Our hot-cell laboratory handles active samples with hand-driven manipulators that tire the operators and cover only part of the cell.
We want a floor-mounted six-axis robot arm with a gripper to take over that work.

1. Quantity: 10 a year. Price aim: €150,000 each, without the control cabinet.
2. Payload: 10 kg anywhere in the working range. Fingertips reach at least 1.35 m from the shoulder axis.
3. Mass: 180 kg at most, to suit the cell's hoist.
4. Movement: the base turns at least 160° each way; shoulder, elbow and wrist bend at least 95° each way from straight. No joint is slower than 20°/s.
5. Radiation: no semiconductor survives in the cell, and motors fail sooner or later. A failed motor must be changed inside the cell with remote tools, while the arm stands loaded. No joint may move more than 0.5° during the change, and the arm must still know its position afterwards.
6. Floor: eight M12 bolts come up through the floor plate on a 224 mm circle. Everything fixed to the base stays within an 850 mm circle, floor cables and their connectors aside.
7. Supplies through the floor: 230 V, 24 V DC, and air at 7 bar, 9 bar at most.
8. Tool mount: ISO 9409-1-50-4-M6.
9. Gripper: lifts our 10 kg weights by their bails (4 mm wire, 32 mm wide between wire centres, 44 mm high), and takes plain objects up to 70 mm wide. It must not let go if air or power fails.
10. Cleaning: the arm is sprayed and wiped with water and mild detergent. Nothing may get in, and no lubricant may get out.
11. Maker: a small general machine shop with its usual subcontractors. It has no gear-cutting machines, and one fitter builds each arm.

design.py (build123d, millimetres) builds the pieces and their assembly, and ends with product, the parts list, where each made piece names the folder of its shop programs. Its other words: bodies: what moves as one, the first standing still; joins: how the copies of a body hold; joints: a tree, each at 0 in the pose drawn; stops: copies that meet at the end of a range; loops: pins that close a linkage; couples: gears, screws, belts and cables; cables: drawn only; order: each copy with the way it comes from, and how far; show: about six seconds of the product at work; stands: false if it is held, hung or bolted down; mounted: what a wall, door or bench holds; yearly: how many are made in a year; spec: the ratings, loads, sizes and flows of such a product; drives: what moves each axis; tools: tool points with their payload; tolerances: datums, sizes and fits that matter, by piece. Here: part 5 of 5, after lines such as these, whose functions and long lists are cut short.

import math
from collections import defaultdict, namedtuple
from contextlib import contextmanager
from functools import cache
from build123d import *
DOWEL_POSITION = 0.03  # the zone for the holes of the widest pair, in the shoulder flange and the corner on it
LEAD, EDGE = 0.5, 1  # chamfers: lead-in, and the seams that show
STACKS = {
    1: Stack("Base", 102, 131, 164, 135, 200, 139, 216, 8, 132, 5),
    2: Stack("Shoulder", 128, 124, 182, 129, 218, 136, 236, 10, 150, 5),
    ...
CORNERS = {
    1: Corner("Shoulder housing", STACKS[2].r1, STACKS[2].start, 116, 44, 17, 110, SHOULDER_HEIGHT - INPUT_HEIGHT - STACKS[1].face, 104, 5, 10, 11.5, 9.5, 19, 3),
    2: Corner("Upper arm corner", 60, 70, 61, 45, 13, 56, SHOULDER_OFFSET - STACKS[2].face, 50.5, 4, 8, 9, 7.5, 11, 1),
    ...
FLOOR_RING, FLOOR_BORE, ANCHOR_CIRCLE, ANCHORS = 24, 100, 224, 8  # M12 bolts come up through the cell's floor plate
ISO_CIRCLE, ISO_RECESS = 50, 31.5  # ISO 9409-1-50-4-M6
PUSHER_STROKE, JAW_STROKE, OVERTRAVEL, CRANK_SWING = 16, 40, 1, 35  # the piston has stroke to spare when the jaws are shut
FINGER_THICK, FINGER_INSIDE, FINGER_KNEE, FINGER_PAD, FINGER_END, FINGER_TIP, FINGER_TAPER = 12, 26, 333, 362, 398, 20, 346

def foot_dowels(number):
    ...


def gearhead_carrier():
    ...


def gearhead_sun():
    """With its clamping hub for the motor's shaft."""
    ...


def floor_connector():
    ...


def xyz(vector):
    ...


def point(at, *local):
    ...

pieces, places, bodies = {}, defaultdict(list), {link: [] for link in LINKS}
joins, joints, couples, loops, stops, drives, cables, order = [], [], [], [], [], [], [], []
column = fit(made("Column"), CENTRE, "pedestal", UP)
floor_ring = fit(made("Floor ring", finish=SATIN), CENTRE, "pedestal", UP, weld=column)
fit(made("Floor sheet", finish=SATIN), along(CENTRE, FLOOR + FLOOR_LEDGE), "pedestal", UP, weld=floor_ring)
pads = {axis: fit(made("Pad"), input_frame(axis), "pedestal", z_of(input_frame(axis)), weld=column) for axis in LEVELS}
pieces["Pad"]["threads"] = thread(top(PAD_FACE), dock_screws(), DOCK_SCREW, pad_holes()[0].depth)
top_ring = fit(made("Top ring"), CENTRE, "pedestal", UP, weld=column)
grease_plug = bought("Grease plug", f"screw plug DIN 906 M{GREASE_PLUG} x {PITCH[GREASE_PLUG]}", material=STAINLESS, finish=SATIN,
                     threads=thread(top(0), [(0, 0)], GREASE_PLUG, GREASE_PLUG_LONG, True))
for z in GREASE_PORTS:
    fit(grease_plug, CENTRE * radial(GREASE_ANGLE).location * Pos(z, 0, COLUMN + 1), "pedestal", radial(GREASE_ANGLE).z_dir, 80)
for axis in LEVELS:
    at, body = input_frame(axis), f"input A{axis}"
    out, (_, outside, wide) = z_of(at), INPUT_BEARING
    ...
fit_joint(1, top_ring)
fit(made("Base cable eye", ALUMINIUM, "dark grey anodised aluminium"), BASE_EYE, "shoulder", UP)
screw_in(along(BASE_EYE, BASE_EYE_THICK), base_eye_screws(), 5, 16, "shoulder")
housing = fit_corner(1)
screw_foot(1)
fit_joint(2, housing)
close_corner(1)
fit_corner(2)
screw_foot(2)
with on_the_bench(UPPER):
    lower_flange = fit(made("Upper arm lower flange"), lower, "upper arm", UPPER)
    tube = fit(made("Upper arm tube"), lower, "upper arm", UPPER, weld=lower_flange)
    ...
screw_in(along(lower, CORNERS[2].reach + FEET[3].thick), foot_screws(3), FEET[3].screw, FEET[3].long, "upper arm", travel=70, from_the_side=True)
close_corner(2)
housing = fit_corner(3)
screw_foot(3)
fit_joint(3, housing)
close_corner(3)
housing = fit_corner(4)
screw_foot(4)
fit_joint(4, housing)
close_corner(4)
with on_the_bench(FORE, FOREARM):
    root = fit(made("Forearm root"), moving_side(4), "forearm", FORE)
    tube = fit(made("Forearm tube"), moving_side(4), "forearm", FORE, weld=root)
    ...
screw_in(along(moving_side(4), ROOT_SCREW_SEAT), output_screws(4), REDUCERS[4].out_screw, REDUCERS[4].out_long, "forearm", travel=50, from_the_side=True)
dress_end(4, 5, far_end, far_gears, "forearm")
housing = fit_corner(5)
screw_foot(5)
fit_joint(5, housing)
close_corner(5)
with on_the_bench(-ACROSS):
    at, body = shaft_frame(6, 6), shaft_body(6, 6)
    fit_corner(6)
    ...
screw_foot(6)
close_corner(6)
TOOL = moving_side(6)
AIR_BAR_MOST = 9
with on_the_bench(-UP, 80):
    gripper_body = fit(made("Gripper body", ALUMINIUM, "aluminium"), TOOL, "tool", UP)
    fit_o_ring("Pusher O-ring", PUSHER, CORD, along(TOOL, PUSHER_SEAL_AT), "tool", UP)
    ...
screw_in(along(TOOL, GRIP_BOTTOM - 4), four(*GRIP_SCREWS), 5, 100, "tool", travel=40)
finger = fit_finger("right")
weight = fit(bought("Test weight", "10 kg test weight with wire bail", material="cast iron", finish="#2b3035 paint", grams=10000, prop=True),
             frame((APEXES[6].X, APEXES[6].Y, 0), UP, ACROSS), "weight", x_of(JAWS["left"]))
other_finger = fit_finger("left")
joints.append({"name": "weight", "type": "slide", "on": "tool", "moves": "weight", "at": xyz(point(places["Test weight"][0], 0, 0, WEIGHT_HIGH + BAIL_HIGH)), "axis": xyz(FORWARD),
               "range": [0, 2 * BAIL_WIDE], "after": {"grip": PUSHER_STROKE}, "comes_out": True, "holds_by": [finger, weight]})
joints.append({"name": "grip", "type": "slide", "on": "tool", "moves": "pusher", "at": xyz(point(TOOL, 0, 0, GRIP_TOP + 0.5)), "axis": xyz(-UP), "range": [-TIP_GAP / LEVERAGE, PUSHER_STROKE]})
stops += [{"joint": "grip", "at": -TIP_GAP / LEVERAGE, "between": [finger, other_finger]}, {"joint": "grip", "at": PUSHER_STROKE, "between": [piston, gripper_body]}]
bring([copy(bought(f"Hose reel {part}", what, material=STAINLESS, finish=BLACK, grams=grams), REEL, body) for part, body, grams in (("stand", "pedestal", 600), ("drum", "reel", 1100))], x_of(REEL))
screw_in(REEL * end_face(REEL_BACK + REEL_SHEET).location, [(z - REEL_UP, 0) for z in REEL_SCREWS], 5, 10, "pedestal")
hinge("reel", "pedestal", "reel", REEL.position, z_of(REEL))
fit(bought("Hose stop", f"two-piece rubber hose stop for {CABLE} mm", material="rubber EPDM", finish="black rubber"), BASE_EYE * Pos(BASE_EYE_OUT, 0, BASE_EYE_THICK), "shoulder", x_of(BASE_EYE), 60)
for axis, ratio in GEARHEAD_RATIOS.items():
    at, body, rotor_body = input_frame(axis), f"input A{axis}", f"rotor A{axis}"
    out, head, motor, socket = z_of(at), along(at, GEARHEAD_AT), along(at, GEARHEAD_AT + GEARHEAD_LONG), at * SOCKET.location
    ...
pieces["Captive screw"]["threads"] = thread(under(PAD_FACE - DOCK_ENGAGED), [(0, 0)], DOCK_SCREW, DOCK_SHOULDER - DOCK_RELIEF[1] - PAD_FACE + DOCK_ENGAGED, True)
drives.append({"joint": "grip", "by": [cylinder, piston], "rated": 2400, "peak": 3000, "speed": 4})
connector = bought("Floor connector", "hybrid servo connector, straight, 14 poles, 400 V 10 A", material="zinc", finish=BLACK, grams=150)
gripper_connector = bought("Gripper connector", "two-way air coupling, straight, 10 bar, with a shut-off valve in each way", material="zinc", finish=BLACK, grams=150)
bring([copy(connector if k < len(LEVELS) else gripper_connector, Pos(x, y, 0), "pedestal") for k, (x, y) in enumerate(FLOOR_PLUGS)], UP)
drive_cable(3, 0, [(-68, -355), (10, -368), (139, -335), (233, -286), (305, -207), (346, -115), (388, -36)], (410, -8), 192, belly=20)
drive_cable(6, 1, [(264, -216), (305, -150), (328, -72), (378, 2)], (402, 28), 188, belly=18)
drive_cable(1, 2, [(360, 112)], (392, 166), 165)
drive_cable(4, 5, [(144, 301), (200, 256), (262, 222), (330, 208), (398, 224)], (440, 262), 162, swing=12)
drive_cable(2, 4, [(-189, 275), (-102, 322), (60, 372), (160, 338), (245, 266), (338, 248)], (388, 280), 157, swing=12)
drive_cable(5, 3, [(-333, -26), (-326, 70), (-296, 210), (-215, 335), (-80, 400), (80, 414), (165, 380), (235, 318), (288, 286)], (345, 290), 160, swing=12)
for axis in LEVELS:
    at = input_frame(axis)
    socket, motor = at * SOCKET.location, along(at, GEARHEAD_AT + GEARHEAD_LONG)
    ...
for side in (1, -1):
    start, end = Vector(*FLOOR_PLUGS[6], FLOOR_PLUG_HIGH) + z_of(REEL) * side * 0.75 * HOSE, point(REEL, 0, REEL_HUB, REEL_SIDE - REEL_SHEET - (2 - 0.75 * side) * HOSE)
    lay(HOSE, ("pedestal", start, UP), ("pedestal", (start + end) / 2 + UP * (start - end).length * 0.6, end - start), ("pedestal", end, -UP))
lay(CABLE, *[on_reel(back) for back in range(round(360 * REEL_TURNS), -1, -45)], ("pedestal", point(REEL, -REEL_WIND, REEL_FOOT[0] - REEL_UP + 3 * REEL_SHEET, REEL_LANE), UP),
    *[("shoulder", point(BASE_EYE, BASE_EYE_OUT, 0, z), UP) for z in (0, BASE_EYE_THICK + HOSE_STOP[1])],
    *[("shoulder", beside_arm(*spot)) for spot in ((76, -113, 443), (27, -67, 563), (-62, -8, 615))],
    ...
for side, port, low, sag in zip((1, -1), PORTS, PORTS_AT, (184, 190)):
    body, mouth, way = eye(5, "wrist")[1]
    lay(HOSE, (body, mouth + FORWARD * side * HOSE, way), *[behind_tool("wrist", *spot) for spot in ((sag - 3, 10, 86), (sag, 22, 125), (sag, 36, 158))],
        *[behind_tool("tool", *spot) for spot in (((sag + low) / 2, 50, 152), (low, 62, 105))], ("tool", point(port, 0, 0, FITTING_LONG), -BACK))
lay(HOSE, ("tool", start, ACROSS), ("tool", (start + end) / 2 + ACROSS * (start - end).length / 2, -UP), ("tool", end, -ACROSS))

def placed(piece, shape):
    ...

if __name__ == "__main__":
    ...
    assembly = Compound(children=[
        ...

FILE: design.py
        *placed("Gearhead 3 to 1 carrier", gearhead_carrier()),  # Gearhead 3 to 1 carrier
        *placed("Gearhead 3 to 1 sun", gearhead_sun()),  # Gearhead 3 to 1 sun
        *placed("Floor connector", floor_connector()),  # Floor connector
        *placed("Gripper connector", floor_connector()),  # Gripper connector
    ])

product = {
    "name": "Six-axis hot-cell manipulator",
    "yearly": 10,
    "pieces": pieces,
    "bodies": bodies,
    "joins": joins,
    "joints": joints,
    "couples": couples,
    "loops": loops,
    "stops": stops,
    "drives": drives,
    "tools": [{"on": "Tool flange-1", "at": xyz(point(TOOL, 0, 0, (FINGER_PAD + FINGER_END) / 2)), "payload_kg": 10}],
    "cables": cables,
    "order": order,
    "tolerances": {piece: {"features": [{"at": xyz((x, y, face - EDGE)), "position": DOWEL_POSITION} for x, y in foot_dowels(2)]}
                   for piece, face in (("Shoulder flange", STACKS[2].face), (CORNERS[2].name, CORNERS[2].stem))},
    "stands": False,
    "mounted": [floor_ring],
    "show": [
        {"move": {"A2": 20, "A3": -15, "A5": -35}, "seconds": 1.2},
        {"move": {"A1": 90, "A4": 40, "A6": -180}, "seconds": 1.6},
        {"move": {"A1": 0, "A4": 0, "A6": 0}, "seconds": 1.6},
        {"move": {"A2": 0, "A3": 0, "A5": 0}, "seconds": 1.2},
        {"move": {"grip": PUSHER_STROKE}, "seconds": 0.6},
        {"move": {"grip": 0}, "seconds": 0.6},
    ],
    "spec": {"grams": 180000, "mates": [["Tool flange-1", f"PCD {ISO_CIRCLE}"], [floor_ring, f"PCD {ANCHOR_CIRCLE}"]], "loads": [{"in": cylinder, "bar": AIR_BAR_MOST}]},
}
